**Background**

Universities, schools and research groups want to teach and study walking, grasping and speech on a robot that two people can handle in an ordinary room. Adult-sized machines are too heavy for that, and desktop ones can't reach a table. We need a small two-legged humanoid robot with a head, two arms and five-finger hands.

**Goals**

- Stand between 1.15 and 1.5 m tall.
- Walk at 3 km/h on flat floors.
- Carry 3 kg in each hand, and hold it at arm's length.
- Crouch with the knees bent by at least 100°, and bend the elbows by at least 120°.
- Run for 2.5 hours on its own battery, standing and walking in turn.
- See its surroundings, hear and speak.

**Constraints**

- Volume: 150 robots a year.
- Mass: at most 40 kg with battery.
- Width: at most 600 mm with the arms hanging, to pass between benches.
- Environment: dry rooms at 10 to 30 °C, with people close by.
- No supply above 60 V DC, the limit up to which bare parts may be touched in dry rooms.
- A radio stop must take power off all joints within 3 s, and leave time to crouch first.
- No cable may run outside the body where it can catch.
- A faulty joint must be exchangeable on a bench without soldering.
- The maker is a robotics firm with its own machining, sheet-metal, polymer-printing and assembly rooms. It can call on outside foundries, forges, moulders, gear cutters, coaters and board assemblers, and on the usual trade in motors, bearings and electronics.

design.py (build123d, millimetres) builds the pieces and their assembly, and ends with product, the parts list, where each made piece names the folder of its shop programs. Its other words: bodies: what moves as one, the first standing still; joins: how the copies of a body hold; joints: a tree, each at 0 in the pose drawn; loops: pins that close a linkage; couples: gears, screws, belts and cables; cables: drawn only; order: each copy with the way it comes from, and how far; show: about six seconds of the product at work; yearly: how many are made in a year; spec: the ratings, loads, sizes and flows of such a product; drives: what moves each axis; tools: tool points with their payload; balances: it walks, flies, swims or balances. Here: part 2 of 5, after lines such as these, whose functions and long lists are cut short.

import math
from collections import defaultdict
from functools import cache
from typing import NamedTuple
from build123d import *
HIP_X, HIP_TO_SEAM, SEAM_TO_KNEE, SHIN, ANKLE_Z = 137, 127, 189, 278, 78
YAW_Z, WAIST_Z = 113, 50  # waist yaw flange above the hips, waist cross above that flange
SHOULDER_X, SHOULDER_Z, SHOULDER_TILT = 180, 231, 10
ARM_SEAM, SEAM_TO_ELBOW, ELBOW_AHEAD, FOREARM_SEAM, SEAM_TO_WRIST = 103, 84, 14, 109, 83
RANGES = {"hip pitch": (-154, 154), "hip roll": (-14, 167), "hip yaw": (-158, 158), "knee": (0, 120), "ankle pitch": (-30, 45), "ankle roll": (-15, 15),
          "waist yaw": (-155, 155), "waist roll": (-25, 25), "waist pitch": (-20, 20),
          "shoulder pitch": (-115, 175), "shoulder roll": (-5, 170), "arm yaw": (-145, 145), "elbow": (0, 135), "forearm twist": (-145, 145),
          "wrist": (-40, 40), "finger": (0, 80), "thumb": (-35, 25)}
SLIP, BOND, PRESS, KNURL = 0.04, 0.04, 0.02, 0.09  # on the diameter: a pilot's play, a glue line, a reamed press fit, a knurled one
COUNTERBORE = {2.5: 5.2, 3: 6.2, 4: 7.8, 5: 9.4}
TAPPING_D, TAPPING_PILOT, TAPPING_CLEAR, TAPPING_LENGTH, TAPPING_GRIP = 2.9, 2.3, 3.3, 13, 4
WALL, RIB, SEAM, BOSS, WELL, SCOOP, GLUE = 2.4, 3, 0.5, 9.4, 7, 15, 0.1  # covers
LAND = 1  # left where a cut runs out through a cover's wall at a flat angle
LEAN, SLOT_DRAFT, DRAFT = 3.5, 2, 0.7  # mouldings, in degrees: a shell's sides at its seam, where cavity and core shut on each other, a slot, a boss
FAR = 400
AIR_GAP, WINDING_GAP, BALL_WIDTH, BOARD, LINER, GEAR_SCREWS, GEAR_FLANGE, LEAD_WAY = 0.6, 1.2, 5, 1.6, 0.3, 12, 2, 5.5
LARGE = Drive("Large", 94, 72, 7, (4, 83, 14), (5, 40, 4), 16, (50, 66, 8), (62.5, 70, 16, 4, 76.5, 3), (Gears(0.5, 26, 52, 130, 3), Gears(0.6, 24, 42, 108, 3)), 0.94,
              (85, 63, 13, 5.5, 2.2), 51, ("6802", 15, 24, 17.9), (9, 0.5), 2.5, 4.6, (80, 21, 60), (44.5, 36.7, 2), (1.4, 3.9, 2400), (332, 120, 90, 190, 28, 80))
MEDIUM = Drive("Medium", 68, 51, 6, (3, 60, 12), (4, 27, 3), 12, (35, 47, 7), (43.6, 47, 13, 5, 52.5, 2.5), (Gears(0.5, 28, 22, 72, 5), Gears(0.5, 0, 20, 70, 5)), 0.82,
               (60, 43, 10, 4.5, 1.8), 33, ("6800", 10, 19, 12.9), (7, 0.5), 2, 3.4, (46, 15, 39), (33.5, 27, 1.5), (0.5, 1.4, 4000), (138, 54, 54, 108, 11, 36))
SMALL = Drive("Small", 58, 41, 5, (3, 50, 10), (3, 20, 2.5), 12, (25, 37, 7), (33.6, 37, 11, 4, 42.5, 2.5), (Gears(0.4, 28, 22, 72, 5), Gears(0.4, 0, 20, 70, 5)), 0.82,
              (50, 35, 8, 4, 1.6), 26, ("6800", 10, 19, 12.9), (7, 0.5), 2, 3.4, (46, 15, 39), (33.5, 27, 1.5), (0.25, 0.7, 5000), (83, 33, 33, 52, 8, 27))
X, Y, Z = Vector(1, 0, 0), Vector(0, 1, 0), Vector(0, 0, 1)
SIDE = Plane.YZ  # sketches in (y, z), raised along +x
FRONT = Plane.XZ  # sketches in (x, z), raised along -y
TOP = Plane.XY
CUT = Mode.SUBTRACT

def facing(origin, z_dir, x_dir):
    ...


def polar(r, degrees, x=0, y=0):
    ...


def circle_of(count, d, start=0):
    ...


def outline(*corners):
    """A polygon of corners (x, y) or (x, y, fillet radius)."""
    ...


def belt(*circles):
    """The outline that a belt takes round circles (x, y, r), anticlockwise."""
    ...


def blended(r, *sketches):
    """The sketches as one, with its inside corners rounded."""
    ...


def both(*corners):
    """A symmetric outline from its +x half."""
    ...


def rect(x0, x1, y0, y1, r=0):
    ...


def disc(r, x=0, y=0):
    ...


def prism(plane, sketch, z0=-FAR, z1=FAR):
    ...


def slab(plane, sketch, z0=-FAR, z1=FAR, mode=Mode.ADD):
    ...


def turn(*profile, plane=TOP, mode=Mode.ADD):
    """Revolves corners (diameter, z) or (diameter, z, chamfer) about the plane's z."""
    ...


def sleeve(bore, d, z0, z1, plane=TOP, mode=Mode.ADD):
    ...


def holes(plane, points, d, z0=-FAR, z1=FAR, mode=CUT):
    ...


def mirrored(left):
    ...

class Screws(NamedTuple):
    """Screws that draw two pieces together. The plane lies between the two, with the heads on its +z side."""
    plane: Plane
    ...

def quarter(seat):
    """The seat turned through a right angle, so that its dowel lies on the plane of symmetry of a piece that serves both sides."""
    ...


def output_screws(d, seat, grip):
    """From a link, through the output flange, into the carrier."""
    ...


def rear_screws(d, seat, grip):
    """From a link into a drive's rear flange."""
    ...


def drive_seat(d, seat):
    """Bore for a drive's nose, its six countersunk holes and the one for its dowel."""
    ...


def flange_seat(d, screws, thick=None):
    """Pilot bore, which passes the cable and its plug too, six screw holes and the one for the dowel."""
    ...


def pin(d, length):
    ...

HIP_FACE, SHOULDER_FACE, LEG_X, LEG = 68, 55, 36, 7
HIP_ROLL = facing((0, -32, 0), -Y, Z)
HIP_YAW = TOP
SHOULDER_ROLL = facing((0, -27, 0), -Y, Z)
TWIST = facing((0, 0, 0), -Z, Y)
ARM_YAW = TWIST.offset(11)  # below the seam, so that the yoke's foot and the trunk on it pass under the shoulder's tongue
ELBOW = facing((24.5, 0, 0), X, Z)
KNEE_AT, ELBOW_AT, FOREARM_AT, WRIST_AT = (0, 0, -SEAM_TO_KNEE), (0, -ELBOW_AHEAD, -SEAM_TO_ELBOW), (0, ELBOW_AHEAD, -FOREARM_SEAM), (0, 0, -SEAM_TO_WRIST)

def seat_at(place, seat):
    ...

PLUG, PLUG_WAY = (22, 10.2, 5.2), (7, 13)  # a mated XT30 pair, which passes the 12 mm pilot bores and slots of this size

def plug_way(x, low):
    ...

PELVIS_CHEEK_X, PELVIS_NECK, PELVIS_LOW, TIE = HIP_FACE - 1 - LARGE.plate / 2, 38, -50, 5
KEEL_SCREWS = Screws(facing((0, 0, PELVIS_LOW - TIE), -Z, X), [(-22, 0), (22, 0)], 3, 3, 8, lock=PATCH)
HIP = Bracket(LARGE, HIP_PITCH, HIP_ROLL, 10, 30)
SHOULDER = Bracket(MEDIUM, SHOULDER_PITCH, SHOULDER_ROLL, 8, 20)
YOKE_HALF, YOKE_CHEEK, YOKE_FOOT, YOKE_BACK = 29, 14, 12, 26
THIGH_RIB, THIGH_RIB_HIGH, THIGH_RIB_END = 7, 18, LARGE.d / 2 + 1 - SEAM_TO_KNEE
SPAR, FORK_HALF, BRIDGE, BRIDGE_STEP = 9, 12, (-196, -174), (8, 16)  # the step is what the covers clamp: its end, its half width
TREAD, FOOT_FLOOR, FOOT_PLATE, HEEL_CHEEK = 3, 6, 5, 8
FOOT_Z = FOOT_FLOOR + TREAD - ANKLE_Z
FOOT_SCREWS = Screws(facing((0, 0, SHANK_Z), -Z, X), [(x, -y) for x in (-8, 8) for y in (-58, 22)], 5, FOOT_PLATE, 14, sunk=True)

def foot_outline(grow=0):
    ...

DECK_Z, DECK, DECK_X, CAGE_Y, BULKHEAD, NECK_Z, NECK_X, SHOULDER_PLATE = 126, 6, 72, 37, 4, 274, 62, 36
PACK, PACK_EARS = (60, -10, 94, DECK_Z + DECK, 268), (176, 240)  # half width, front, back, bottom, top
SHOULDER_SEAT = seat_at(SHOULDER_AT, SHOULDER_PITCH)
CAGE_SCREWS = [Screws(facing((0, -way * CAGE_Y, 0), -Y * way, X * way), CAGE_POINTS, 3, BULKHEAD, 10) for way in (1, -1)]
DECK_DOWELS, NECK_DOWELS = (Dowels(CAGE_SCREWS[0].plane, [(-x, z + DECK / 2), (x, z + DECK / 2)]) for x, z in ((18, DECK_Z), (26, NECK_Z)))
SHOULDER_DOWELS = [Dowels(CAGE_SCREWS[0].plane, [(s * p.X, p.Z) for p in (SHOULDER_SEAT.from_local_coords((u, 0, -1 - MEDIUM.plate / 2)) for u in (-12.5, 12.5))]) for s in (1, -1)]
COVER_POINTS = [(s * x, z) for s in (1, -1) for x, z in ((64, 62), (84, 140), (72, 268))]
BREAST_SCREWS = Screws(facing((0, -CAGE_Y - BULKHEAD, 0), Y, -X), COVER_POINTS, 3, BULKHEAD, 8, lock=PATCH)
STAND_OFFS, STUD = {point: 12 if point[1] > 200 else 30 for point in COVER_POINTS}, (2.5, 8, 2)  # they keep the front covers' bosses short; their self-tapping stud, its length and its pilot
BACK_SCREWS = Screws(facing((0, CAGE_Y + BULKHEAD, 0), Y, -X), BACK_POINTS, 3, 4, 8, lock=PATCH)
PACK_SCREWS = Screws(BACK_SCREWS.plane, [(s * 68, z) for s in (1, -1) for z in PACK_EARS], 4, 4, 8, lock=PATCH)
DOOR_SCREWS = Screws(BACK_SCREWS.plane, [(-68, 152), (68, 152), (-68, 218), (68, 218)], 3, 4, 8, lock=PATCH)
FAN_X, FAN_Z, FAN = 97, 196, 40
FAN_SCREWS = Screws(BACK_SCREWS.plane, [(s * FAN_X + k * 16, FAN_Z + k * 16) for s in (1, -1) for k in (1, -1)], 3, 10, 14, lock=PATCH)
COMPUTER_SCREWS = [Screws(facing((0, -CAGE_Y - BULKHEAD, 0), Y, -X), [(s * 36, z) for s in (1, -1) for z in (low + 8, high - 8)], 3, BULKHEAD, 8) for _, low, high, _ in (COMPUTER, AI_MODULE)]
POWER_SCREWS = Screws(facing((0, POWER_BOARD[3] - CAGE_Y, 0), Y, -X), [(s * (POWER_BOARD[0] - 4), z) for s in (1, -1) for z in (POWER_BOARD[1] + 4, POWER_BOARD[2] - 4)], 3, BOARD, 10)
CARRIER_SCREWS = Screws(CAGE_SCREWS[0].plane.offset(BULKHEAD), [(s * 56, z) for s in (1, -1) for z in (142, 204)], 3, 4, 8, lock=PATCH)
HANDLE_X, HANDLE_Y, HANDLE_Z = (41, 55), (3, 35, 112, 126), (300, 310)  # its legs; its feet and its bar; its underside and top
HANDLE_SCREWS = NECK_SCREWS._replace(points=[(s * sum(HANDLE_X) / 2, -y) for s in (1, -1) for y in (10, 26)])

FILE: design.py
def make_shoulder_plate():
    with BuildPart() as part:
        slab(TOP, rect(-SHOULDER_PLATE, SHOULDER_PLATE, -CAGE_Y, CAGE_Y), MEDIUM.shoulder, -1)
        drive_seat(MEDIUM, TOP)
        for screws in CAGE_SCREWS:
            screws.moved(SHOULDER_SEAT.location.inverse()).tap()
            SHOULDER_DOWELS[0]._replace(plane=screws.moved(SHOULDER_SEAT.location.inverse()).plane, points=SHOULDER_DOWELS[screws is CAGE_SCREWS[1]].points).seat()  # either edge may be the front one
    return part.part


def bulkhead(screws):
    ear = [SHOULDER_SEAT.from_local_coords((way * SHOULDER_PLATE, 0, depth)) for way, depth in ((-1, -13), (-1, -0.3), (1, -0.3), (1, -13))]
    slab(screws.plane, both((54, 118, 8), (54, 54, 4), (74, 54, 4), (80, 120, 20), (114, 168, 10), *((p.X, p.Z, r) for p, r in zip(ear, (4.5, 2, 2, 4.5))), (92, 272, 10), (62, NECK_Z + DECK - 0.2, 10)), 0, BULKHEAD)
    screws.clear()


def make_front_bulkhead():
    with BuildPart() as part:
        bulkhead(CAGE_SCREWS[0])
        for s in (1, -1):
            slab(FRONT, rect(s * 85 - 21, s * 85 + 21, 164, 250, 10), mode=CUT)
        slab(FRONT, rect(-24, 24, 148, 254, 8), mode=CUT)
        for screws in (BREAST_SCREWS, *COMPUTER_SCREWS):
            screws.clear()
        holes(FRONT, POWER_SCREWS.points + CARRIER_SCREWS.points, 3)
        for dowels in (DECK_DOWELS, NECK_DOWELS, *SHOULDER_DOWELS):
            dowels.clear(BULKHEAD)
    return part.part


def make_rear_bulkhead():
    with BuildPart() as part:
        bulkhead(CAGE_SCREWS[1])
        slab(FRONT, rect(-PACK[0] - 0.5, PACK[0] + 0.5, PACK[3] + 0.6, PACK[4] + 0.5, 6), mode=CUT)
        holes(FRONT, [(-FAN_X, FAN_Z), (FAN_X, FAN_Z)], FAN - 4)
        holes(FRONT, COVER_POINTS, 7.5)  # the driver reaches the front covers' screws through these
        for screws in (BACK_SCREWS, PACK_SCREWS, DOOR_SCREWS, FAN_SCREWS):
            screws.tap(through=BULKHEAD)
    return part.part


def make_handle():
    (inner, outer), (toe, heel, bar, end) = HANDLE_X, HANDLE_Y
    with BuildPart() as part:
        slab(TOP, both((outer, toe, 3), (outer, end, 22), (0, end)).clean(), NECK_Z + DECK, HANDLE_Z[1])
        slab(TOP, rect(-inner, inner, -FAR, bar, 12), mode=CUT)
        slab(TOP, rect(-FAR, FAR, heel, FAR), 0, HANDLE_Z[0], CUT)
        HANDLE_SCREWS.tap()
    return part.part


# Arm
ARM_FOOT, ARM_HALF, ROOT = 6, 15, 3
ARM_YOKE_FOOT, ARM_CHEEK, ARM_YOKE_HALF = 12.5, 11, 20
ELBOW_FOOT, ELBOW_WIDE, ELBOW_RIB, ELBOW_RIB_HIGH = 10, 23.5, 5.5, 10  # the upper arm is a channel: its foot, half width and ribs
FOREARM_FOOT, FOREARM_STRIP, FOREARM_HALF = 8.5, 8, 17
ARM_ROLL_SCREWS = output_screws(MEDIUM, SHOULDER_ROLL, 4)
ARM_YAW_SEAT, FOREARM_SEAT = seat_at((0, 0, -ARM_SEAM), ARM_YAW), seat_at(FOREARM_AT, TWIST)
ARM_YAW_SCREWS = rear_screws(SMALL, ARM_YAW_SEAT, ARM_YOKE_FOOT)._replace(sunk=True)
UPPER_ARM_YAW_SCREWS = output_screws(SMALL, quarter(ARM_YAW), ELBOW_FOOT)._replace(sunk=True)
TWIST_SCREWS = output_screws(SMALL, quarter(TWIST), ARM_FOOT)
FOREARM_ELBOW_SCREWS = output_screws(SMALL, ELBOW, 3)
FOREARM_TWIST_SCREWS = rear_screws(SMALL, FOREARM_SEAT, FOREARM_FOOT)._replace(sunk=True)
SERVO = (14, 26, 40)  # wrist actuator: half thickness, half width, height above its axis
SERVO_SCREWS = Screws(SIDE.offset(SERVO[0]), [(y, z - SEAM_TO_WRIST) for y in (-10, 10) for z in (16, 34)], 3, 5, 10, sunk=True)
CONVERTER = (23, 33, 10)
HORN, FORK_LEG, FORK_DROP, FORK_BASE, FORK_WIDE = 32, 5, 39, 6, 12
HORN_SCREWS = [Screws(facing((0, -way * HORN, 0), -Y * way, X), circle_of(6, 13, 30), 2.5, 2.5, 6) for way in (1, -1)]
WRIST_WAY = 11  # passes the hand lead's plug
HAND_SCREWS = Screws(TOP.offset(-FORK_DROP - FORK_BASE), [(x, y) for x in (-1, 7) for y in (-12, 12)], TAPPING_D, FORK_BASE, TAPPING_LENGTH)


def round_root(part, axis, corner):
    """Rounds the inside corner that runs along axis through that point."""
    fillet(part.edges().filter_by(axis).sort_by_distance(corner)[0], ROOT)


def make_arm_yoke():
    face, low = -SHOULDER_ROLL.origin.Y, ARM_YAW_SCREWS.plane.origin.Z
    top = low + ARM_YOKE_FOOT
    with BuildPart() as part:
        slab(FRONT, belt((0, 0, ARM_YOKE_HALF), (-ARM_YOKE_HALF, low, 0), (ARM_YOKE_HALF, low, 0)), face, face + ARM_CHEEK)
        slab(FRONT, rect(-ARM_YOKE_HALF, ARM_YOKE_HALF, low, top), -ARM_HALF, face)
        round_root(part, Axis.X, (0, -face, top))
        slab(FRONT, plug_way(0, top + ROOT + 0.5), mode=CUT)
        flange_seat(MEDIUM, ARM_ROLL_SCREWS, ARM_CHEEK)
        flange_seat(SMALL, ARM_YAW_SCREWS)
    return part.part


@cache
def make_left_elbow_bracket():
    outer, ring, (_, y, z), top = ELBOW.origin.X - 1, SMALL.d / 2 + 1, ELBOW_AT, ARM_YAW.origin.Z
    foot, web, inside = top - ELBOW_FOOT, outer - SMALL.plate, ELBOW_WIDE - ELBOW_RIB
    plate = blended(9, belt((y, z, ring), (ELBOW_WIDE - 10, z + 26, 10)), rect(-ELBOW_WIDE, ELBOW_WIDE, z + 26, top))
    ribs = (plate - disc(SMALL.d / 2 + 0.5, y, z) - rect(-FAR, FAR, -FAR, z + 12) - rect(-FAR, -ELBOW_WIDE, -FAR, FAR) - rect(-inside, inside, -FAR, foot, 6.5)).faces().sort_by(SortBy.AREA)[-1]
    with BuildPart() as part:
        slab(SIDE, plate, web, outer)
        slab(SIDE, ribs, web - ELBOW_RIB_HIGH, web)
        slab(SIDE, rect(-ELBOW_WIDE, ELBOW_WIDE, foot, top), -ARM_HALF, web)
        drive_seat(SMALL, seat_at(ELBOW_AT, ELBOW))
        flange_seat(SMALL, UPPER_ARM_YAW_SCREWS)
    return part.part


@cache
def make_left_forearm_bracket():
    face, low, y0, y1 = ELBOW.origin.X, FOREARM_TWIST_SCREWS.plane.origin.Z, ELBOW_AHEAD - FOREARM_HALF, ELBOW_AHEAD + FOREARM_HALF
    top = low + FOREARM_FOOT
    with BuildPart() as part:
        slab(SIDE, belt((0, 0, ARM_HALF), (y0, top + ROOT, 0), (y0, low, 0), (y1, low, 0), (y1, top + ROOT, 0)), face, face + FOREARM_STRIP)
        slab(SIDE, rect(y0, y1, low, top), -ARM_HALF, face)
        round_root(part, Axis.Y, (face, ELBOW_AHEAD, top))
        slab(SIDE, plug_way(11, top + ROOT + 0.5), mode=CUT)
        flange_seat(SMALL, FOREARM_ELBOW_SCREWS, FOREARM_STRIP)
        flange_seat(SMALL, FOREARM_TWIST_SCREWS)
    return part.part


def make_wrist_bracket():
    outer = SERVO[0] + SERVO_SCREWS.grip
    with BuildPart() as part:
        slab(SIDE, outline((16, 0), (-16, 0), (-16, 10 - SEAM_TO_WRIST, 5), (16, 10 - SEAM_TO_WRIST, 5)), SERVO[0], outer)
        slab(SIDE, rect(-16, 16, -ARM_FOOT, 0), -ARM_HALF, outer)
        flange_seat(SMALL, TWIST_SCREWS)
        SERVO_SCREWS.clear()
    return part.part


def make_wrist_fork():
    outer, low = HORN + FORK_LEG, -FORK_DROP - FORK_BASE
    with BuildPart() as part:
        slab(SIDE, outline((outer, FORK_WIDE), (HORN, FORK_WIDE), (HORN, -FORK_DROP, 5), (-HORN, -FORK_DROP, 5), (-HORN, FORK_WIDE), (-outer, FORK_WIDE), (-outer, low, 10), (outer, low, 10)), -FORK_WIDE, FORK_WIDE)
        slab(FRONT, belt((0, 0, FORK_WIDE), (-FORK_WIDE, low, 0), (FORK_WIDE, low, 0)), mode=Mode.INTERSECT)
        for screws in HORN_SCREWS:
            screws.clear(FORK_LEG)
        HAND_SCREWS.clear()
        holes(TOP, [(0, 0)], WRIST_WAY, low, -FORK_DROP)
    return part.part


def make_wrist_actuator_case():
    with BuildPart() as part:
        slab(FRONT, belt((0, 0, SERVO[0]), (SERVO[0] - 2, SERVO[2] - 2, 2), (2 - SERVO[0], SERVO[2] - 2, 2)), -SERVO[1], SERVO[1])
        holes(FRONT, [(0, 0)], 8 + SLIP)
        SERVO_SCREWS.moved(Pos(0, 0, SEAM_TO_WRIST)).tap(through=6)
    return part.part


def make_wrist_actuator_output():
    with BuildPart() as part:
        turn((0, HORN), (20, HORN, 0.4), (20, SERVO[1] + 0.1), (8, SERVO[1] + 0.1), (8, -SERVO[1] - 0.1), (20, -SERVO[1] - 0.1), (20, -HORN, 0.4), (0, -HORN), plane=FRONT)
        for screws in HORN_SCREWS:
            screws.tap(through=5)
    return part.part


# ---- Covers. A body is lofted through rows (z, x0, x1, y0, y1, fullness): 2 is an ellipse, 4 nearly square.
def section(z, x0, x1, y0, y1, n, side=0, count=20):
    """With side it is the outline of a moulded front (-1) or rear (1) half, whose flanks lean in from the seam at y = 0."""
    points = []
    if side:
        y1 = y1 if side > 0 else -y0
        y0 = -y1
    for k in range(count):
        c, s = polar(1, 128 + k * 360 / count)
        r = (abs(c) ** n + abs(s) ** n) ** (-1 / n)
        y = (y0 + y1 + (y1 - y0) * r * s) / 2
        points.append(((x0 + x1) / 2 + ((x1 - x0) / 2 - side * y * math.tan(math.radians(LEAN))) * r * c, y, z))
    return Wire(Edge.make_spline(points, periodic=True, parameters=list(range(count + 1))))


def even(rows, count):
    """Rows at even steps, on curves through the given ones that never overshoot them."""
    steps = [math.hypot(b[0] - a[0], max(abs(v - u) for u, v in zip(a[1:5], b[1:5]))) for a, b in zip(rows, rows[1:])]
    rates = [[(v - u) / h for u, v in zip(a, b)] for a, b, h in zip(rows, rows[1:], steps)]
    slopes = [rates[0], *([2 * p * q / (p + q) if p * q > 0 else 0 for p, q in zip(a, b)] for a, b in zip(rates, rates[1:])), rates[-1]]
    out = []
    for i in range(count):
        s, k = i * sum(steps) / (count - 1), 0
        while k < len(steps) - 1 and s > steps[k]:
            s, k = s - steps[k], k + 1
        t, h = s / steps[k], steps[k]
        out.append([(1 + 2 * t) * (1 - t) ** 2 * a + t * (1 - t) ** 2 * h * p + t * t * (3 - 2 * t) * b + t * t * (t - 1) * h * q for a, b, p, q in zip(rows[k], rows[k + 1], slopes[k], slopes[k + 1])])
    return out


@cache
def body(rows, wall=0.0, closed=(), count=12, side=0):
    """The solid through rows, or with wall what lies that far inside it (outside, if negative). The room runs out through an end unless that is closed."""
    rows = even(rows, count)
    if wall:
        inner = []
        for k, row in enumerate(rows):
            a, b = rows[max(k - 1, 0)], rows[min(k + 1, count - 1)]
            slopes = [(b[i] - a[i]) / (b[0] - a[0]) * (1 if i % 2 else -1) for i in range(1, 5)]
            lean = sum(slopes) / 4
            drop = wall * lean / math.hypot(1, lean)
            if k == 0:
                drop = -wall if "bottom" in closed else 0.5
            elif k == count - 1:
                drop = wall if "top" in closed else -0.5
            inner.append([row[0] - drop, *(row[i + 1] + (wall * math.hypot(1, m) - m * drop) * (-1 if i % 2 else 1) for i, m in enumerate(slopes)), row[5]])
        rows = inner
    return Solid.make_loft([section(*row, side) for row in rows])


def centred(*rows):
    """Rows (z, half width, y0, y1, fullness) of a body that is symmetric from side to side."""
    return tuple((z, -half, half, y0, y1, n) for z, half, y0, y1, n in rows)


def posts(screws, z0, z1):
    return [prism(screws.plane, disc(BOSS / 2, x, y), z0, z1) for x, y in screws.points]


def cones(screws, d, z0, z1):
    """Drafted bosses or wells, d across at z0 and wider toward z1."""
    long, way = abs(z1 - z0), screws.plane.z_dir * math.copysign(1, z1 - z0)
    return [Solid.make_cone(d / 2, d / 2 + long * math.tan(math.radians(DRAFT)), long, Plane(screws.plane.from_local_coords((x, y, z0)), z_dir=way)) for x, y in screws.points]


def moulding(outside, inside):
    """A moulded piece."""
    with BuildPart() as part:
        add(outside)
        add(inside, mode=CUT)
    return part.part


def seam_screws(plane, points):
    """Screws that close two half covers; the plane is their seam, and the wells lie on its +z side."""
    return Screws(plane, points, TAPPING_D, TAPPING_GRIP, TAPPING_LENGTH)


def hollow(outside, room, screws, *ribs, scoops=2):
    """A cover's wall with its ribs, bosses and screw holes. The wells of the first screws are scoops, open toward the skin; the others open toward it from where their wall has thinned to a land."""
    outward = lambda d, x, y: belt((x, y, d / 2), (x + math.copysign(SCOOP, x), y, d / 2))
    add(outside)
    add(room.cut(*ribs).cut(*(prism(screws.plane, outward(BOSS, x, y)) for x, y in screws.points)), mode=CUT)
    for k, (x, y) in enumerate(screws.points):
        brink = Axis(screws.plane.from_local_coords((x + math.copysign(WELL / 2 + LAND, x), y, 0)), screws.plane.z_dir)
        mouth = screws.grip if k < scoops else math.floor(max((p - brink.position).dot(brink.direction) for p, _ in outside.find_intersection_points(brink)))
        add([prism(screws.plane, outward(WELL, x, y), mouth), prism(screws.plane, disc(WELL / 2, x, y), screws.grip)], mode=CUT)
    screws.clear()
    screws.tap()


def half(whole, screws, side, seam=SEAM):
    """One half of a cover. The seam stays open, so that the screws draw the ribs tight on the frame."""
    with BuildPart() as part:
        add(whole)
        slab(screws.plane, rect(-FAR, FAR, -2 * FAR, 2 * FAR), *sorted((side * seam / 2, side * FAR)), Mode.INTERSECT)
    return part.part


def panel(rows, within, way, thick=1.5, **how):
    """A panel that is glued on to a cover, on the side that way points to."""
    with BuildPart() as part:
        add(body(rows, -thick, **how))
        add(within, mode=Mode.INTERSECT)
        add(Pos(way * GLUE) * body(rows, **how), mode=CUT)
    return part.part


def stripe(wide, *points):
    """A narrow band along a line that runs from left to right."""
    return outline(*((x, y - wide / 2) for x, y in points), *((x, y + wide / 2) for x, y in points[::-1]))


def waist_ribs(d, seat):
    """Two ribs that grip a drive's housing at the ends of its waist."""
    return [prism(seat, rect(-FAR, FAR, -FAR, FAR) - disc(d.waist / 2), z, z + RIB) for z in (d.rim + GLUE, d.band - RIB - GLUE)]


def level(z0, z1):
    return prism(TOP, rect(-FAR, FAR, -FAR, FAR), z0, z1)


def spun(*profile, plane=TOP):
    with BuildPart() as part:
        turn(*profile, plane=plane)
    return part.part


FROM_BEHIND, FROM_INSIDE = facing((0, 0, 0), Y, -X), facing((0, 0, 0), -X, -Y)  # points are (-x, z) and (-y, z)


# Hip and shoulder: a dish on the bracket's foot, a black sleeve round the roll drive, a white tongue over it
HIP_DISH, SHOULDER_DISH = (62, 55), (57, 47)


def dish(b, radii, skirt):
    low, top = b.face + 0.5, b.face + b.foot
    with BuildPart() as part:
        turn((0, top), (2 * radii[1], top, 2), (2 * radii[0], low + 2), (2 * radii[0], low - skirt), (2 * radii[0] - 3, low - skirt), (2 * radii[0] - 3, low + 0.6), (2 * radii[1] - 3, top - 3), (0, top - 3), plane=SIDE)
        slab(SIDE, rect(-b.front - GLUE, b.half - 3 + GLUE, -b.half - GLUE, b.half + GLUE), mode=CUT)
    return part.part


def barrel(b):
    with BuildPart() as part:
        slab(FRONT, b.shape(WALL), -b.front, b.front)
        slab(FRONT, b.shape(GLUE), mode=CUT)
        slab(FRONT, rect(-FAR, b.face + b.foot + GLUE, -FAR, FAR), mode=CUT)
    return part.part


def tongue(b, half_wide, reach):
    with BuildPart() as part:
        slab(FRONT, b.shape(WALL + 1.5), -half_wide, half_wide)
        slab(FRONT, b.shape(WALL + GLUE), mode=CUT)
        slab(SIDE, rect(-half_wide - 0.5, half_wide + 0.5, reach, FAR, 9), b.face + b.foot + GLUE, FAR, Mode.INTERSECT)
    return part.part


def make_hip_dish():
    return dish(HIP, HIP_DISH, 0)


def make_shoulder_dish():
    return dish(SHOULDER, SHOULDER_DISH, 9)


def make_hip_barrel():
    return barrel(HIP)


def make_shoulder_barrel():
    return barrel(SHOULDER)


def make_hip_tongue():
    return tongue(HIP, 17, 8)


def make_shoulder_tongue():
    return tongue(SHOULDER, 16, 17)


def fork_cuts(b, radii, inward, inner_depth, outer_depth, trim):
    """Opens the top of a limb into a fork that clears a bracket's covers; inward is how far the bracket's neck dips toward the limb. The trim leaves a land where the dish's room runs out through the wall."""
    wide, top = b.front + 1.5, b.face + b.foot + 1
    slab(FRONT, disc(b.ring + WALL + 1.2), 0.2 - wide, wide - 0.2, CUT)
    slab(SIDE, rect(-wide, wide, -outer_depth, FAR, 8), mode=CUT)
    for opening in (rect(-wide, wide, -inner_depth, FAR, wide - 6), both(*trim)):
        slab(SIDE, opening, -FAR, -b.ring / 2, CUT)
    turn((0, top), (2 * radii[1] + 3, top), (2 * radii[0] + 4, b.face + 2), (2 * radii[0] + 4, b.face - 20), (0, b.face - 20), plane=SIDE.rotated((0, -inward, 0)), mode=CUT)


HIP_COVER = ((SEAM / 2 - HIP_TO_SEAM, -61, 61, -61, 61, 2), (-95, -60, 64, -63, 63, 2.3), (-55, -59, 66, -64, 64, 2.7), (0, -56, 59, -63, 63, 3.2),
             (20, -52, 54, -62, 62, 3.3), (38, -41, 43, -59, 59, 3.3), (50, -26, 28, -54, 54, 3.2), (56, -10, 12, -46, 46, 3))
HIP_TRIM = ((30, -66), (45, -49, 2), (39, -33), (30, -19))
HIP_COVER_SCREWS = seam_screws(FROM_BEHIND, [(-55, -104), (52, -108), (-57, -66)])


@cache
def hip_cover():
    rib = level(-HIP_TO_SEAM - 1, 6 - HIP_TO_SEAM) - prism(TOP, rect(-YOKE_HALF, YOKE_HALF, HIP_ROLL.origin.Y - YOKE_CHEEK, YOKE_BACK))
    caps = [spun((0, 50), (84, 50), (84, 55), (46, 63.9), (0, 63.9), plane=facing((0, 0, 0), Y * way, X)) for way in (1, -1)]  # flat caps over the roll axis
    with BuildPart() as part:
        hollow(body(HIP_COVER, count=16) + caps, body(HIP_COVER, WALL, ("top",), 16), HIP_COVER_SCREWS, rib)
        fork_cuts(HIP, HIP_DISH, -RANGES["hip roll"][0], 90, 34, HIP_TRIM)
    return part.part


@cache
def make_left_hip_front_cover():
    return half(hip_cover(), HIP_COVER_SCREWS, -1)


@cache
def make_left_hip_rear_cover():
    return half(hip_cover(), HIP_COVER_SCREWS, 1)


# Thigh and knee
THIGH_COVER = centred((-229, 37, -41, 20, 3.6), (-212, 40, -52, 26, 3.6), (-189, 45, -57, 34, 3.3), (-150, 53, -59, 46, 2.8), (-105, 57, -60, 55, 2.4), (-55, 60, -61, 59, 2.1), (-SEAM / 2, 61, -61, 61, 2))
THIGH_COVER_SCREWS = seam_screws(FROM_BEHIND, [(s * x, z) for x, z in ((53, -34), (50, -92)) for s in (1, -1)])
KNEE_CHEEK, KNEE_NOSE, HAM_Z = 52, 36.5, 58 - SEAM_TO_KNEE
NOSE_TRIM = ((KNEE_NOSE + 0.5, -172), (30, -187, 40), (30, -FAR), (KNEE_NOSE + 0.5, -FAR))  # leaves a land beside the knee pad


@cache
def thigh_cover():
    knee = -SEAM_TO_KNEE
    scoop = lambda inset: prism(SIDE, outline((2 + inset, HAM_Z + 2 + 2 * inset), (90, HAM_Z + 90 + inset), (90, -FAR), (2 + inset, -FAR)))
    with BuildPart() as part:
        hollow(body(THIGH_COVER, count=14) - scoop(0), body(THIGH_COVER, WALL, (), 14) - scoop(1.4 * WALL), THIGH_COVER_SCREWS, *waist_ribs(LARGE, HIP_YAW))
        slab(SIDE, disc(KNEE_CHEEK - 0.5, 0, knee), mode=CUT)
        slab(SIDE, outline((0, knee), (0, -FAR), (-60, knee - 60)), mode=CUT)
        slab(SIDE, rect(-42, 42, knee, -LARGE.flanged), LEG_X + LARGE.shoulder - 1, KNEE_NOSE, CUT)  # the frame passes here
        slab(SIDE, rect(0, 29, knee, -LARGE.flanged), LEG_X + LARGE.shoulder - THIGH_RIB_HIGH - 1, KNEE_NOSE, CUT)  # and its rear rib here
        for x0, x1 in ((KNEE_NOSE, FAR), (-FAR, -KNEE_NOSE)):
            slab(SIDE, belt((0, knee, KNEE_CHEEK + 2), (0, -FAR, KNEE_CHEEK + 10)), x0, x1, CUT)
            slab(SIDE, outline((-26, knee + 46), (22, knee + 86), (32, knee + 76), (30, knee)), x0, x1, CUT)
        for s in (1, -1):
            slab(FRONT, outline(*((s * x, *rest) for x, *rest in NOSE_TRIM)), 20, FAR, CUT)
    return part.part


@cache
def make_left_thigh_front_cover():
    return half(thigh_cover(), THIGH_COVER_SCREWS, -1)


@cache
def make_left_thigh_rear_cover():
    return half(thigh_cover(), THIGH_COVER_SCREWS, 1)


def make_knee_pad():
    return panel(THIGH_COVER, prism(FRONT, both((23, -224, 3), (26, -186, 20), (26, -141, 10), (18, -122, 5)), 20, FAR), -Y, 2, count=14)


def make_knee_barrel():
    with BuildPart() as part:
        turn((LARGE.d + 2 * GLUE, LARGE.shoulder - 0.5), (LARGE.d + 6, LARGE.shoulder - 0.5), (LARGE.d + 6, -2 * LEG_X + 2, 1), (LARGE.d + 2 * GLUE, -2 * LEG_X + 2))
        slab(TOP, rect(0, FAR, -4, 4), -FAR, 1 - LARGE.length, CUT)  # cable way
    return part.part


# Shin
SHIN_COVER = centred((-248, 45, -34, 33, 3), (-215, 48, -40, 40, 3), (-175, 51, -48, 49, 2.8), (-130, 55, -56, 57, 2.7), (-90, 57, -59, 60, 2.7), (-50, 57, -58, 59, 2.8), (-15, 56, -54, 55, 3),
                     (15, 54, -49, 50, 3.2), (33, 52, -39, 40, 3.3), (45, 49, -25, 25, 3.3), (51, 44, -10, 10, 3))
SHIN_COVER_SCREWS = seam_screws(FROM_INSIDE, [(53, -74), (-47, -146), (-37, -192)])
SHIN_SLOT = both((22, -260), (20, -243), (11, -230), (10, -180), (8, -104, 6), (0, -95, 4))
CALF_LINE = ((16, -40), (78, -113))  # the calf is cut back to this, so that the knee closes


@cache
def shin_cover():
    rib = level(BRIDGE[0] + 1, BRIDGE[0] + 7) - prism(TOP, rect(-LEG_X - LEG, BRIDGE_STEP[0], -BRIDGE_STEP[1], BRIDGE_STEP[1])) - prism(TOP, rect(0, LEG_X + SPAR + 0.3, -FORK_HALF - 3, FORK_HALF + 3))
    hollow_of_knee = prism(SIDE, outline(*CALF_LINE, *((y - 4, z) for y, z in CALF_LINE[::-1])), 1 - LEG_X, LEG_X + LARGE.shoulder - 1) & prism(FRONT, rect(-FAR, FAR, -FAR, 0), -FAR, -33)
    boss = spun((0, 40), (88, 40), (82, 52), (68, 57), (0, 57), plane=facing((0, 0, -4), X, Y))  # over the knee's flange
    with BuildPart() as part:
        hollow(body(SHIN_COVER, count=18) + boss, body(SHIN_COVER, WALL, ("top",), 18), SHIN_COVER_SCREWS, rib, hollow_of_knee, scoops=1)
        slab(SIDE, disc(60.5), -KNEE_NOSE - 1, KNEE_NOSE + 1, CUT)
        slab(SIDE, outline((-FAR, -40), *CALF_LINE, (FAR, CALF_LINE[1][1]), (0, FAR)), -KNEE_NOSE - 1, KNEE_NOSE + 1, CUT)
        slab(FRONT, SHIN_SLOT, 22, FAR, CUT)
        slab(SIDE, outline((-26, -260), (-15, -212, 10), (16, -212, 10), (24, -228, 6), (80, -228), (80, -260)), mode=CUT)
    return part.part


@cache
def make_left_shin_outer_cover():
    return half(shin_cover(), SHIN_COVER_SCREWS, -1)


@cache
def make_left_shin_inner_cover():
    return half(shin_cover(), SHIN_COVER_SCREWS, 1)


def make_shin_pad():
    with BuildPart() as part:
        add(panel(SHIN_COVER, prism(FRONT, both((14, -66, 3), (23, -40)), 20, FAR), -Y, count=18))
        add(prism(FRONT, rect(-SEAM / 2, SEAM / 2, -70, -36), 20, 80) - body(SHIN_COVER, -1.1, (), 18), mode=CUT)  # the covers' seam runs on over it
    return part.part


# Shoe
SOLE_TOP, SOLE_WELL = -53, 12.5
SHOE = centred((SOLE_TOP, 49, -143, 61, 3), (-41, 48.6, -134, 60.6, 2.8), (-31, 48.3, -111, 60.3, 2.6), (-19, 48, -83, 60, 2.6), (-5, 47.5, -60, 59.5, 2.6), (12, 47, -42, 59, 2.6))
SOLE = centred((TREAD - ANKLE_Z, 49, -145, 60, 3), (-69, 52, -148, 63, 3), (-58, 52, -148, 63, 3), (SOLE_TOP, 50, -145, 61, 3))
COLLAR = outline((-FAR, 40), (-FAR, -2), (-36, -2, 10), (-12, -13, 20), (22, -13, 20), (48, 4, 10), (FAR, 4), (FAR, 40))


def shoe_form():
    ridge = [(-34, (37, -5), (26, 42), -20), (-46, (35, -1), (24, 42), -20), (-68, (31, -11), (20, 37), -27), (-90, (23, -26), (18, 28), -33)]  # beside the tongue: y, its crest, its foot and that one's height
    with BuildPart() as outside:
        add(body(SHOE, count=9))
        for s in (1, -1):
            add(Solid.make_loft([(FRONT.offset(-y) * outline((s * x, z), *((s * u, low) for u in foot))).wire() for y, (x, z), foot, low in ridge], ruled=True))
        add(body(SHOE, -1, (), 9) & prism(SIDE, outline((6, -20), (70, -27), (70, -15))))  # ridge round the heel
        slab(SIDE, COLLAR, mode=CUT)
    with BuildPart() as inside:
        add(body(SHOE, WALL, count=9))
        slab(TOP, both((20, -76, 6), (27, -40, 10), (41, -24), (41, 0)), -34, FAR)  # the tongue's opening
    return outside.part, inside.part


def make_shoe_upper():
    return moulding(*shoe_form())


def sole_form():
    with BuildPart() as inside:
        slab(TOP, foot_outline(GLUE), FOOT_Z, FOOT_Z + FOOT_PLATE)
        slab(TOP, foot_outline(4), FOOT_Z + FOOT_PLATE, 0)
        holes(FOOT_SCREWS.plane, FOOT_SCREWS.points, SOLE_WELL, 0, 20, Mode.ADD)
    sweep = prism(SIDE, stripe(2, (-8, -71), (4, -70), (22, -59), (70, -57))) - body(SOLE, 0.8, (), 7)  # groove round the heel
    return body(SOLE, count=7) - sweep, inside.part


def make_midsole():
    return moulding(*sole_form())


def make_tread():
    with BuildPart() as part:
        slab(TOP, both((24, -142, 40), (47, -118, 40), (49, -40, 200), (45, 40, 30), (22, 58, 30)), 0, TREAD)
        holes(FOOT_SCREWS.plane, FOOT_SCREWS.points, SOLE_WELL)  # the shoe comes off through these
    return part.part


def make_heel_counter():
    return panel(SHOE, prism(SIDE, outline((-18, SOLE_TOP + 0.2), (-26, -40, 3), (-2, -31, 10), (30, -38, 10), (FAR, -38), (FAR, SOLE_TOP + 0.2))), Y, count=9)


def make_toe_cap():
    return panel(SHOE, prism(FRONT, both((34, SOLE_TOP + 0.2), (27, -42, 3)), 60, FAR), -Y, count=9)


def make_shoe_strap_left():
    return panel(SOLE, prism(SIDE, outline((-52, SOLE_TOP - 0.2), (-40, -72, 3), (-10, -72), (-22, SOLE_TOP - 0.2)), 20, FAR), X, 1.2, count=7)


def make_shoe_strap_right():
    return mirrored(make_shoe_strap_left())


# Arm
SHOULDER_COVER = ((SEAM / 2 - ARM_SEAM, -44, 44, -44, 44, 2), (-72, -44, 45, -46, 46, 2.2), (-36, -43, 45, -51, 51, 2.7), (0, -42, 43, -54, 54, 3.2),
                  (16, -39, 40, -53, 53, 3.3), (29, -30, 31, -51, 51, 3.3), (38, -18, 19, -47, 47, 3.2), (42, -7, 8, -41, 41, 3))
SHOULDER_TRIM = ((25, -57), (33, -47, 2), (25, -29))
SHOULDER_COVER_SCREWS = seam_screws(FROM_BEHIND, [(-38, -42), (-36, -88), (36, -88)])


@cache
def shoulder_cover():
    caps = [spun((0, 46), (56, 46), (56, 50), (45, 54.4), (0, 54.4), plane=facing((0, 0, 0), Y * way, X)) for way in (1, -1)]  # flat caps over the roll axis
    with BuildPart() as part:
        hollow(body(SHOULDER_COVER, count=16) + caps, body(SHOULDER_COVER, WALL, ("top",), 16), SHOULDER_COVER_SCREWS, *waist_ribs(SMALL, ARM_YAW_SEAT), scoops=1)
        fork_cuts(SHOULDER, SHOULDER_DISH, SHOULDER_TILT - RANGES["shoulder roll"][0], 68, 24, SHOULDER_TRIM)
    return part.part


@cache
def make_left_shoulder_front_cover():
    return half(shoulder_cover(), SHOULDER_COVER_SCREWS, -1)


@cache
def make_left_shoulder_rear_cover():
    return half(shoulder_cover(), SHOULDER_COVER_SCREWS, 1)


UPPER_ARM_COVER = centred((-72, 40, -42, 36, 2.5), (-45, 44, -45, 43, 2.3), (-20, 45, -45, 44, 2.1), (-SEAM / 2, 44, -44, 44, 2))
UPPER_ARM_SCREWS = seam_screws(FROM_INSIDE, [(35, -13), (29, -34), (-36, -14), (-34, -42)])
ELBOW_HALF, ELBOW_R, CROOK = 26, 32.5, 24  # the black barrel; the upper arm's share of the angle that is left at full bend


def crook(angle, way, inset=0):
    """The flat that lets the elbow close, from its axis."""
    tip = polar(FAR, 180 - way * (90 - angle))
    shift = inset / math.cos(math.radians(angle))
    return prism(SIDE, outline((shift, 0), (tip[0] + shift, tip[1]), (-FAR, 0), (-FAR, -way * 30), (shift, -way * 30)))

@cache
def upper_arm_cover():
    elbow = Pos(*ELBOW_AT)
    rib = level(ARM_YAW.origin.Z - 6.5, ARM_YAW.origin.Z - 0.5) - prism(TOP, rect(-ARM_HALF, ELBOW.origin.X - 1, -ELBOW_WIDE, ELBOW_WIDE))
    bevel = lambda inset: spun((0, 37.5 - inset), (2 * ELBOW_R, 37.5 - inset), (124, 47 - inset), (0, 47 - inset), plane=facing(ELBOW_AT, X, Y))  # round the elbow, on the outer side
    outside, room = (body(UPPER_ARM_COVER, inset, (), 7) - elbow * crook(CROOK, 1, inset) - bevel(inset) for inset in (0, WALL))
    with BuildPart() as part:
        hollow(outside, room, UPPER_ARM_SCREWS, rib)
        slab(SIDE, belt((*ELBOW_AT[1:], ELBOW_R + 1), (0, -FAR, 60)), mode=CUT)
    return part.part


@cache
def make_left_upper_arm_outer_cover():
    return half(upper_arm_cover(), UPPER_ARM_SCREWS, -1)


@cache
def make_left_upper_arm_inner_cover():
    return half(upper_arm_cover(), UPPER_ARM_SCREWS, 1)


def make_elbow_barrel():
    top, end = SMALL.shoulder - GLUE, -ELBOW.origin.X - ELBOW_HALF
    with BuildPart() as part:
        turn((SMALL.d + 2 * GLUE, top), (2 * ELBOW_R, top), (2 * ELBOW_R, end, 1.5), (SMALL.d + 2 * GLUE, end))
        slab(TOP, disc(ELBOW_R), top, -0.5)
        slab(TOP, disc(SMALL.d / 2 + 1.2), top, 0, CUT)
        slab(TOP, rect(-7, FAR, -FAR, FAR), top, 0, CUT)
        for s in (1, -1):  # the bracket's ribs stand here
            slab(TOP, rect(11.5, FAR, *sorted((s * (ELBOW_WIDE - ELBOW_RIB - ELBOW_AHEAD - 0.5), s * FAR))), top - ELBOW_RIB_HIGH - 0.3, 0, CUT)
        slab(TOP, rect(ELBOW_R - 2, ELBOW_R, -PLUG[1] / 2, PLUG[1] / 2), end + 8, end + 8 + PLUG[0] + 4)  # flat for a plug
        slab(TOP, rect(20, FAR, -3, 3), end, end + 8, CUT)  # cable way
    return part.part


FOREARM_COVER = centred((SEAM / 2 - FOREARM_SEAM, 40, -26, 54, 2), (-74, 42, -26, 55, 2.2), (-52, 43, -26, 53, 2.5), (-30, 43, -26, 47, 3), (-8, 43, -27, 36, 3.2), (8, 43, -27, 29, 3.4), (21, 41, -20, 20, 3.4), (29, 37, -7, 7, 3))
FOREARM_SCREWS = seam_screws(FROM_INSIDE, [(20, -88), (20, -72), (-48, -87), (-42, -42)])  # the second lies under the flat that lets the elbow close


@cache
def forearm_cover():
    share = 180 - RANGES["elbow"][1] - CROOK - 0.5
    flat = lambda inset: crook(share, -1, inset) & level(-FAR, inset - 19)
    with BuildPart() as part:
        hollow(body(FOREARM_COVER, count=14) - flat(0), body(FOREARM_COVER, WALL, ("top",), 14) - flat(WALL), FOREARM_SCREWS, *waist_ribs(SMALL, FOREARM_SEAT))
        turn((0, 41), (46, 41), (46, 41 + LAND), (41, 44.5), (0, 44.5), plane=facing((0, 1, -2), X, Y))  # boss over the elbow's flange
        slab(SIDE, belt((0, 0, ELBOW_R + 1), (FAR, -20, 1), (0, FAR, 1), (-FAR, -20, 1)), -ELBOW_HALF - 1, ELBOW_HALF + 1, CUT)
        slab(SIDE, outline((-12, -40), (20, -40), (20, 0), (-15, 0), (-15, -35), (-12, -35)), 0, ELBOW.origin.X + FOREARM_STRIP + 0.5, CUT)  # room for the two brackets; the flat ends in a land
        slab(SIDE, rect(-FAR, 0, -43, 0), ELBOW.origin.X + SMALL.shoulder - 0.5, ELBOW.origin.X, CUT)
    return part.part


@cache
def make_left_forearm_outer_cover():
    return half(forearm_cover(), FOREARM_SCREWS, -1)


@cache
def make_left_forearm_inner_cover():
    return half(forearm_cover(), FOREARM_SCREWS, 1)


WRIST_COVER = ((-120, -10, 14, -22, 22, 3), (-113, -22, 26, -28, 28, 3), (-100, -30, 34, -32, 32, 3), (-80, -34, 38, -35, 35, 2.8), (-40, -38, 40, -38, 38, 2.3), (-SEAM / 2, -40, 40, -40, 40, 2))
WRIST_COVER_SCREWS = seam_screws(FROM_INSIDE, [(s * x, z) for s in (1, -1) for x, z in ((32, -16), (31, -38))])


@cache
def wrist_cover():
    rib = level(-ARM_FOOT + 0.5, 1) - prism(TOP, rect(-ARM_HALF, SERVO[0] + SERVO_SCREWS.grip, -16, 16))
    swing = RANGES["wrist"][1]
    notch = belt((0, -SEAM_TO_WRIST, FORK_WIDE + 1.5), (*polar(90, 270 - swing, 0, -SEAM_TO_WRIST), FORK_WIDE + 1.5), (*polar(90, 270 + swing, 0, -SEAM_TO_WRIST), FORK_WIDE + 1.5))
    end = lambda inset: prism(FRONT, rect(-FAR, FAR, -FAR, inset - SEAM_TO_WRIST - 22) - disc(FORK_DROP - 3 - inset, 0, -SEAM_TO_WRIST))  # round, so that the fork swings over it
    with BuildPart() as part:
        hollow(body(WRIST_COVER) - end(0), body(WRIST_COVER, WALL) - end(2 * LAND), WRIST_COVER_SCREWS, rib)
        for z0, z1 in ((SERVO[1] - 0.5, FAR), (-FAR, 0.5 - SERVO[1])):
            slab(FRONT, notch, z0, z1, CUT)
        slab(FRONT, rect(-16, 19, -FAR, -SEAM_TO_WRIST - 22), mode=CUT)
        slab(FRONT, rect(-FAR, FAR, -FAR, -SEAM_TO_WRIST - 20) - disc(FORK_DROP - 9, 0, -SEAM_TO_WRIST), -7, 5, CUT)  # the hand lead swings here
    return part.part


@cache
def make_left_wrist_outer_cover():
    return half(wrist_cover(), WRIST_COVER_SCREWS, -1)


@cache
def make_left_wrist_inner_cover():
    return half(wrist_cover(), WRIST_COVER_SCREWS, 1)


@cache
def make_left_wrist_pad():
    with BuildPart() as part:
        add(panel(WRIST_COVER, prism(SIDE, rect(-22, 22, -99, -7, 14), 10, FAR), X, 3.5))
        fillet(part.faces().sort_by(SortBy.AREA)[-2:].sort_by(Axis.X)[-1].edges(), 2.5)
    return part.part


# Hand: five worm-geared finger actuators in the palm
PALM = ((-121, -12, 14, -37, 37, 4.5), (-105, -15, 17, -38, 38, 4.2), (-80, -16, 18, -37, 35, 3.8), (-63, -16, 18, -30, 29, 3.2), (-FORK_DROP - FORK_BASE - 4, -16, 17, -21, 21, 2.6))
KNUCKLES = [(0, y, z) for y, z in ((-26.5, -131), (-8.8, -133), (8.8, -132), (26.5, -129))]
THUMB_AT, THUMB_SPREAD = (-23, -21, -72), 47
THUMB_CASE = Pos(*THUMB_AT) * Rot(0, 90, 0)
CASE_HALF, CASE_LONG, FINGER_SHAFT, FINGER_HALF, FINGER_THICK, KNUCKLE = 6, 34, 3, 8.2, 7, 6.2
CASE_EAR, PALM_GAP = (1.5, 17, 20), 0.3  # an actuator's two ears: how far they stand out, and where; the gap stays open, so that the cover clamps the cases
PALM_SCREWS = seam_screws(facing((PALM_GAP / 2 - CASE_HALF, 0, 0), -X, -Y), [(-17.7, -91), (0, -91)])
HAND_BOARD, HAND_SOCKETS = (17, 12), (-12.3, -4.1, 4.1, 12.3)  # half sizes, and where the fingers' sockets stand along it
HAND_BOARD_SCREWS = Screws(facing((1 + BOARD, 6, -74), -X, -Y), [(-13, 5), (13, 5)], TAPPING_D, BOARD, TAPPING_LENGTH)
DOG = (4.6, 0.9, 4)  # the blade on an actuator's shaft that turns the finger: reach, half thickness, length
FINGER_POSE, PHALANX, FINGERTIP, TIP_BEND = 14, 36, 25, 24
LINK_SLOT, LINK_THICK, LINK_PIN, TIP_PIN, TONGUE, RUNNING = (1, 2.3), 1, 1.5, 2, 4.5, 0.2
LINK_ROOT, LINK_END = (-3.3, 3), (2.6, 3.7)  # a link crosses from the actuator to the fingertip, and curls it
LINK_RUN = (Rot(0, FINGER_POSE, 0) * Pos(0, 0, -PHALANX) * Rot(0, TIP_BEND, 0) * Pos(LINK_END[0], 0, LINK_END[1])).position - Vector(LINK_ROOT[0], 0, LINK_ROOT[1])


def finger_case(grow=0):
    half_wide, (out, low, high) = CASE_HALF + grow, CASE_EAR
    with BuildPart() as part:
        slab(TOP, rect(-half_wide, half_wide, -half_wide, half_wide), KNUCKLE + 1.8 - 30 * grow, CASE_LONG + grow)
        slab(TOP, rect(-half_wide - out, half_wide + out, 2 - half_wide, half_wide - 2), low, high + grow)
    return part.part


@cache
def palm():
    wrist, (x, y, z), seam = -FORK_DROP - FORK_BASE, THUMB_AT, PALM_SCREWS.plane.origin.X
    thumb_seat = prism(SIDE, rect(y - 11, y + 9, z - 11, z + 11), -FAR, FAR)
    with BuildPart() as part:
        add(body(PALM, count=8))
        add(body(PALM, 2, (), 8).cut(level(-FAR, -109), level(wrist - 10.5, 0), thumb_seat, *posts(HAND_BOARD_SCREWS, -FAR, 0)).cut(*posts(PALM_SCREWS, -FAR, FAR)), mode=CUT)
        PALM_SCREWS.clear(FAR)
        PALM_SCREWS.tap()
        turn((0, wrist), (47, wrist, 1), (47, wrist - 7, 1), (0, wrist - 7))  # wrist ring
        add([THUMB_CASE * finger_case(GLUE)], mode=CUT)
        slab(SIDE, rect(y, y + 10, z - 1.5, z + 1.5), seam, x + CASE_LONG, CUT)  # the thumb's lead lies here
        for at in KNUCKLES:
            add(Pos(*at) * Pos(GLUE, 0, 0) * finger_case(GLUE), mode=CUT)
        HAND_SCREWS.tap()
        HAND_BOARD_SCREWS.tap()
        slab(TOP, rect(seam - 3, 3, -4, 7, 2), wrist - 12, wrist, CUT)  # the hand lead is laid in here
    return part.part


def thumb_slot(grow=0):
    """From the thumb's case to the palm's edge: the cover slides off this way, and a tab of the hand's back fills it."""
    _, y, z = THUMB_AT
    return prism(SIDE, rect(-FAR, y, z - CASE_HALF - GLUE - grow, z + CASE_HALF + GLUE + grow), -FAR, 0)


@cache
def make_left_hand_back():
    with BuildPart() as part:
        add(half(palm(), PALM_SCREWS, -1, PALM_GAP))
        add(palm() & thumb_slot(-RUNNING))
    return part.part


@cache
def make_left_palm_cover():
    x, y, z = THUMB_AT
    with BuildPart() as part:
        add(half(palm(), PALM_SCREWS, 1, PALM_GAP))
        add(thumb_slot(), mode=CUT)
        slab(SIDE, rect(y, y + FINGER_HALF, z - CASE_HALF - GLUE, z + CASE_HALF + GLUE), -FAR, x + KNUCKLE + CASE_EAR[0] + 1, CUT)  # so that it lifts under the thumb's knuckle
    return part.part


def make_hand_board():
    half_wide, half_high = HAND_BOARD
    with BuildPart() as part:
        slab(TOP, rect(-half_wide, half_wide, -half_high, half_high, 1), 0, BOARD)
        holes(TOP, HAND_BOARD_SCREWS.points, 3.2)
    return part.part


def make_finger_actuator_case():
    with BuildPart() as part:
        add(finger_case())
        slab(FRONT, belt((0, 0, CASE_HALF), (CASE_HALF, 10, 0), (-CASE_HALF, 10, 0)), -CASE_HALF, LINK_SLOT[0])
        holes(FRONT, [LINK_ROOT], LINK_PIN, 0, LINK_SLOT[1] - 1.5 * RUNNING, Mode.ADD)
        holes(FRONT, [(0, 0)], FINGER_SHAFT + SLIP, -5, 3)
    return part.part


def make_finger_actuator_shaft():
    with BuildPart() as part:
        sleeve(0, FINGER_SHAFT, -4.9, FINGER_HALF, FRONT)
        slab(FRONT, rect(0, DOG[0], -DOG[1], DOG[1]), LINK_SLOT[1], LINK_SLOT[1] + DOG[2])
    return part.part


def phalanx(long, thick):
    slab(TOP, rect(-thick, thick, -FINGER_HALF, FINGER_HALF, 5), 7 - long, -7)
    slab(FRONT, belt((0, 0, KNUCKLE), (0, -10, 4.5)), LINK_SLOT[1], FINGER_HALF - 0.4)
    holes(FRONT, [(0, 0)], FINGER_SHAFT + GLUE)
    slab(FRONT, rect(0, DOG[0] + GLUE / 2, -DOG[1] - GLUE / 2, DOG[1] + GLUE / 2), 0, LINK_SLOT[1] + DOG[2] + GLUE / 2, CUT)


def finger_end():
    return body(centred((-FINGERTIP, 2.5, -3, 3, 2.2), (3 - FINGERTIP, 5.2, -6, 6, 2.4), (9 - FINGERTIP, 6.6, -7.6, 7.6, 2.6), (-KNUCKLE - 0.5, 6.8, -8, 8, 2.8)), count=7)


def make_finger_phalanx():
    with BuildPart() as part:
        phalanx(PHALANX, FINGER_THICK)
        slab(FRONT, belt((0, -PHALANX, KNUCKLE), (0, 10 - PHALANX, 4.5)), 0.4 - FINGER_HALF, FINGER_HALF - 0.4)
        slab(FRONT, rect(-FAR, FAR, -FAR, 7 - PHALANX), -TONGUE - RUNNING, TONGUE + RUNNING, CUT)
        slab(FRONT, outline((-4.5, 7 - PHALANX), (-9, 11.5 - PHALANX), (-9, 6 - PHALANX)), mode=CUT)
        slab(FRONT, rect(1 - FINGER_THICK, 5, -PHALANX, 0), *LINK_SLOT, CUT)
        holes(FRONT, [(0, -PHALANX)], TIP_PIN + GLUE)
    return part.part


def make_fingertip():
    with BuildPart() as part:
        add(finger_end())
        slab(FRONT, belt((0, 0, KNUCKLE), (0, -9, 4.5)), -TONGUE, TONGUE)
        slab(FRONT, rect(-FAR, FAR, -KNUCKLE, FAR), *LINK_SLOT, CUT)
        holes(FRONT, [(0, 0)], TIP_PIN + RUNNING)
        holes(FRONT, [LINK_END], LINK_PIN + GLUE)
    return part.part


def make_finger_link():
    eye, long = 1.9, LINK_RUN.length
    with BuildPart() as part:
        slab(TOP, both((0, -eye), (eye, -eye, eye - 0.1), (eye, 1.2, 1.5), (1, 2.6, 1), (1, long - 2.6, 1), (eye, long - 1.2, 1.5), (eye, long + eye, eye - 0.1)).clean(), 0, LINK_THICK)
        holes(TOP, [(0, 0), (0, long)], LINK_PIN + RUNNING)
    return part.part


def make_fingertip_pin():
    return pin(TIP_PIN, 14)


def make_finger_link_pin():
    return pin(LINK_PIN, 8)


def make_thumb():
    long = PHALANX + 6
    with BuildPart() as part:
        phalanx(long, 9)
        slab(FRONT, belt((0, -long, 8), (0, 10 - long, 4.5)), 1.5 - FINGER_HALF, FINGER_HALF - 1.5)
        add(Pos(0, 0, -long) * Rot(0, TIP_BEND, 0) * finger_end())
    return part.part


# Pelvis
PELVIS_COVER = centred((2, 64, -62, 65, 4), (28, 86, -63, 66, 3.1), (58, 102, -64, 67, 2.5), (95, 103, -64, 67, 2.5), (126, 98, -63, 66, 2.5))
PELVIS_SCREWS = seam_screws(FROM_BEHIND, [(s * x, z) for x, z in ((96, 86), (93, 110)) for s in (1, -1)])
KEEL = centred((-74, 26, -18, 20, 3), (-68, 35, -36, 38, 3.4), (-52, 42, -52, 54, 4), (-28, 47, -61, 63, 5), (1.5, 51, -63, 65, 5))
KEEL_HALF, DRUM, SLEEVE_Z = 44, (59, 62), 91
PELVIS_TRIM = ((KEEL_HALF, 0), (KEEL_HALF, 13), (52, 23.5, 40), (65, 35), (65, 0))  # leaves a land beside the flat front


@cache
def pelvis_cover():
    rib = level(SLEEVE_Z - 4, SLEEVE_Z) - prism(TOP, rect(1 - HIP_FACE, HIP_FACE - 1, -PELVIS_NECK, PELVIS_NECK)) - prism(TOP, disc(LARGE.d / 2 + 1))
    apron = Solid.make_loft([(TOP.offset(z) * both((half, -64.6, 20), (half + 18, -50))).wire() for z, half in ((PELVIS_COVER[0][0], 36), (104, 47))], ruled=True)  # the flat front
    bevels = lambda inset, land=0: [spun((0, 90 - inset + 1.5 * land), (2 * (DRUM[1] + 3 + land), 90 - inset + 1.5 * land), (2 * DRUM[1] + 46, 120 - inset), (0, 120 - inset), plane=facing((0, 0, 0), X * s, Y)) for s in (1, -1)]  # round each hip
    with BuildPart() as part:
        hollow(body(PELVIS_COVER, count=9) + apron - bevels(0), body(PELVIS_COVER, WALL, (), 9) - bevels(1.8 * WALL, LAND), PELVIS_SCREWS, rib)
        for s in (1, -1):
            turn((0, s * KEEL_HALF), (2 * DRUM[0] + 2, s * KEEL_HALF), (2 * DRUM[1] + 6, s * HIP_FACE), (2 * DRUM[1] + 6, s * 120), (0, s * 120), plane=SIDE, mode=CUT)
            slab(FRONT, outline(*((s * x, *rest) for x, *rest in PELVIS_TRIM)), 0, FAR, CUT)
        slab(FRONT, both((48, 98, 30), (92, 127), (92, 140)), 0, FAR, CUT)  # the rim dips at the front
    return part.part


def make_pelvis_front_cover():
    return half(pelvis_cover(), PELVIS_SCREWS, -1)


def make_pelvis_rear_cover():
    return half(pelvis_cover(), PELVIS_SCREWS, 1)


def make_pelvis_centre_cover():
    drum = lambda s, inset: spun((0, s * 28), (2 * (DRUM[0] - inset), s * 28), (2 * (DRUM[0] - inset), s * KEEL_HALF), (2 * (DRUM[1] - inset), s * (HIP_FACE - 0.5 + inset)), (0, s * (HIP_FACE - 0.5 + inset)), plane=SIDE)
    with BuildPart() as part:
        add(body(KEEL, count=9))
        add([drum(s, 0) & level(-FAR, 22) for s in (1, -1)])
        add(body(KEEL, WALL, ("bottom",), 9).cut(*posts(KEEL_SCREWS, 0, FAR)), mode=CUT)
        add([drum(s, WALL) for s in (1, -1)], mode=CUT)
        slab(FRONT, rect(-KEEL_HALF - 0.5, KEEL_HALF + 0.5, 1, FAR), mode=CUT)
        KEEL_SCREWS.clear(FAR)
    return part.part


SLEEVE, SLEEVE_TOP, MESH = (81, 60, 58), YAW_Z + WAIST_Z + 5, 0.8  # half width, half depth, corner; an open weave that closes at the back by hook and loop, drawn as a plain band


def sleeve_outline(inset=0):
    return rect(inset - SLEEVE[0], SLEEVE[0] - inset, inset - SLEEVE[1], SLEEVE[1] - inset, SLEEVE[2] - inset)


def make_waist_sleeve():
    with BuildPart() as part:
        slab(TOP, sleeve_outline(), SLEEVE_Z, SLEEVE_TOP)
        slab(TOP, sleeve_outline(MESH), mode=CUT)
    return part.part


# Torso, from the waist cross
SKIRT = centred((5, 97, -67, 69, 3.7), (22, 103, -73, 76, 3.7), (44, 118.4, -89.4, 92.4, 3.7))
TRUNK = centred((44, 119, -90, 93, 3.7), (75, 120, -90, 98, 3.7), (105, 122, -91, 102, 3.7), (150, 126, -92, 105, 3.7), (182, 128, -95, 106, 3.8), (210, 129, -101, 106, 3.9), (260, 129, -103, 104, 3.9), (325, 127, -103, 100, 3.9))
YOKE = centred((30, 200, -150, 150, 3.5), (140, 198, -140, 146, 3.5), (180, 188, -119, 139, 3.5), (210, 172, -102, 128, 3.4), (250, 149, -81, 112, 3.2), (279, 127, -64, 98, 3), (298, 102, -47, 86, 2.8), (312, 76, -27, 72, 2.7), (320, 50, -12, 56, 2.7))
BAND_Z, BAND_PEAK = 77, 102  # the black belt's edge, and how far it rises in the middle
WINDOW = lambda grow=0: both((69 + grow, 151 - grow, 4), (87 + grow, 181 + grow, 2))
PORTS, PORT_D, PORT_SLIT, CAMERA_Z, LIGHT_BAR = [(0, 192), (0, 141)], 15.5, 3, 167, (52, 76, 3.2)
DOOR = lambda grow=0: rect(-76 - grow, 76 + grow, 124 - grow, 272 + grow, 12 + grow)  # for the battery
GROOVE, GROOVE_Z, CREASE = 94, 183.5, 12
BOSS_LONG, CORED = 75, 20  # the longest boss, and the longest core pin in one
NECK_HOLE = both((44, -60, 39), (48, 0), (44.5, 52, 39))  # its sides lean from the seam, so that the moulds shut at an angle


def band(gap=0):
    return both((FAR, SKIRT[0][0] + gap), (FAR, BAND_Z - gap), (88, BAND_Z - gap, 30), (60, BAND_PEAK - gap, 20))


def groove(grow=0):
    return prism(TOP, both((30 + grow, -110), (16 + grow / 2, grow - GROOVE, 2 + grow)), GROOVE_Z - grow, 240)


@cache
def breast(side, wall):
    """Trunk and yoke, blended where they meet."""
    with BuildPart() as part:
        add(body(TRUNK, wall, (), 14, side))
        add(body(YOKE, wall, ("top",), 18, side), mode=Mode.INTERSECT)
        top, flank = part.faces().sort_by(SortBy.AREA)[-2:]
        fillet([edge for edge in top.edges() if edge in flank.edges()], CREASE - wall)
    return part.part


def torso_half(side, belt_only, screws=BACK_SCREWS):
    """Outside and room of the torso's front (-1) or rear (1), with bosses, and at the rear with the wells of those screws."""
    skin = lambda wall: body(TRUNK, wall, (), 14, side) + body(SKIRT, wall, (), 6, side) if belt_only else breast(side, wall)
    with BuildPart() as outside:
        add(skin(0))
        slab(FROM_BEHIND, rect(-FAR, FAR, -FAR, FAR), *sorted((side * SEAM / 2, side * FAR)), Mode.INTERSECT)
        if side > 0:
            add(cones(screws, COUNTERBORE[screws.m], screws.grip, BOSS_LONG), mode=CUT)
            screws.clear()
    with BuildPart() as room:
        add(skin(WALL))
        if side > 0:
            add(cones(screws, BOSS, 0, BOSS_LONG), mode=CUT)
        else:
            for point, long in STAND_OFFS.items():  # each boss is a tube of 0.6 walls, cored down to the cover's wall
                one, tip = BREAST_SCREWS._replace(points=[point]), STUD[2] - 2 * (CORED - STUD[1] / 2) * math.tan(math.radians(DRAFT))
                add(cones(one, 2 * STUD[0], -long, -BOSS_LONG)[0] - cones(one, tip, -long - CORED, 0), mode=CUT)
    return outside.part, room.part


def arm_and_neck_holes():
    for seat in (SHOULDER_SEAT, facing((-SHOULDER_SEAT.origin.X, 0, SHOULDER_SEAT.origin.Z), (-SHOULDER_SEAT.z_dir.X, 0, SHOULDER_SEAT.z_dir.Z), Y)):
        holes(seat, [(0, 0)], 2 * SHOULDER_DISH[0] + 2.5, -30, 40, Mode.ADD)
    slab(TOP, NECK_HOLE, NECK_Z - 6, FAR)
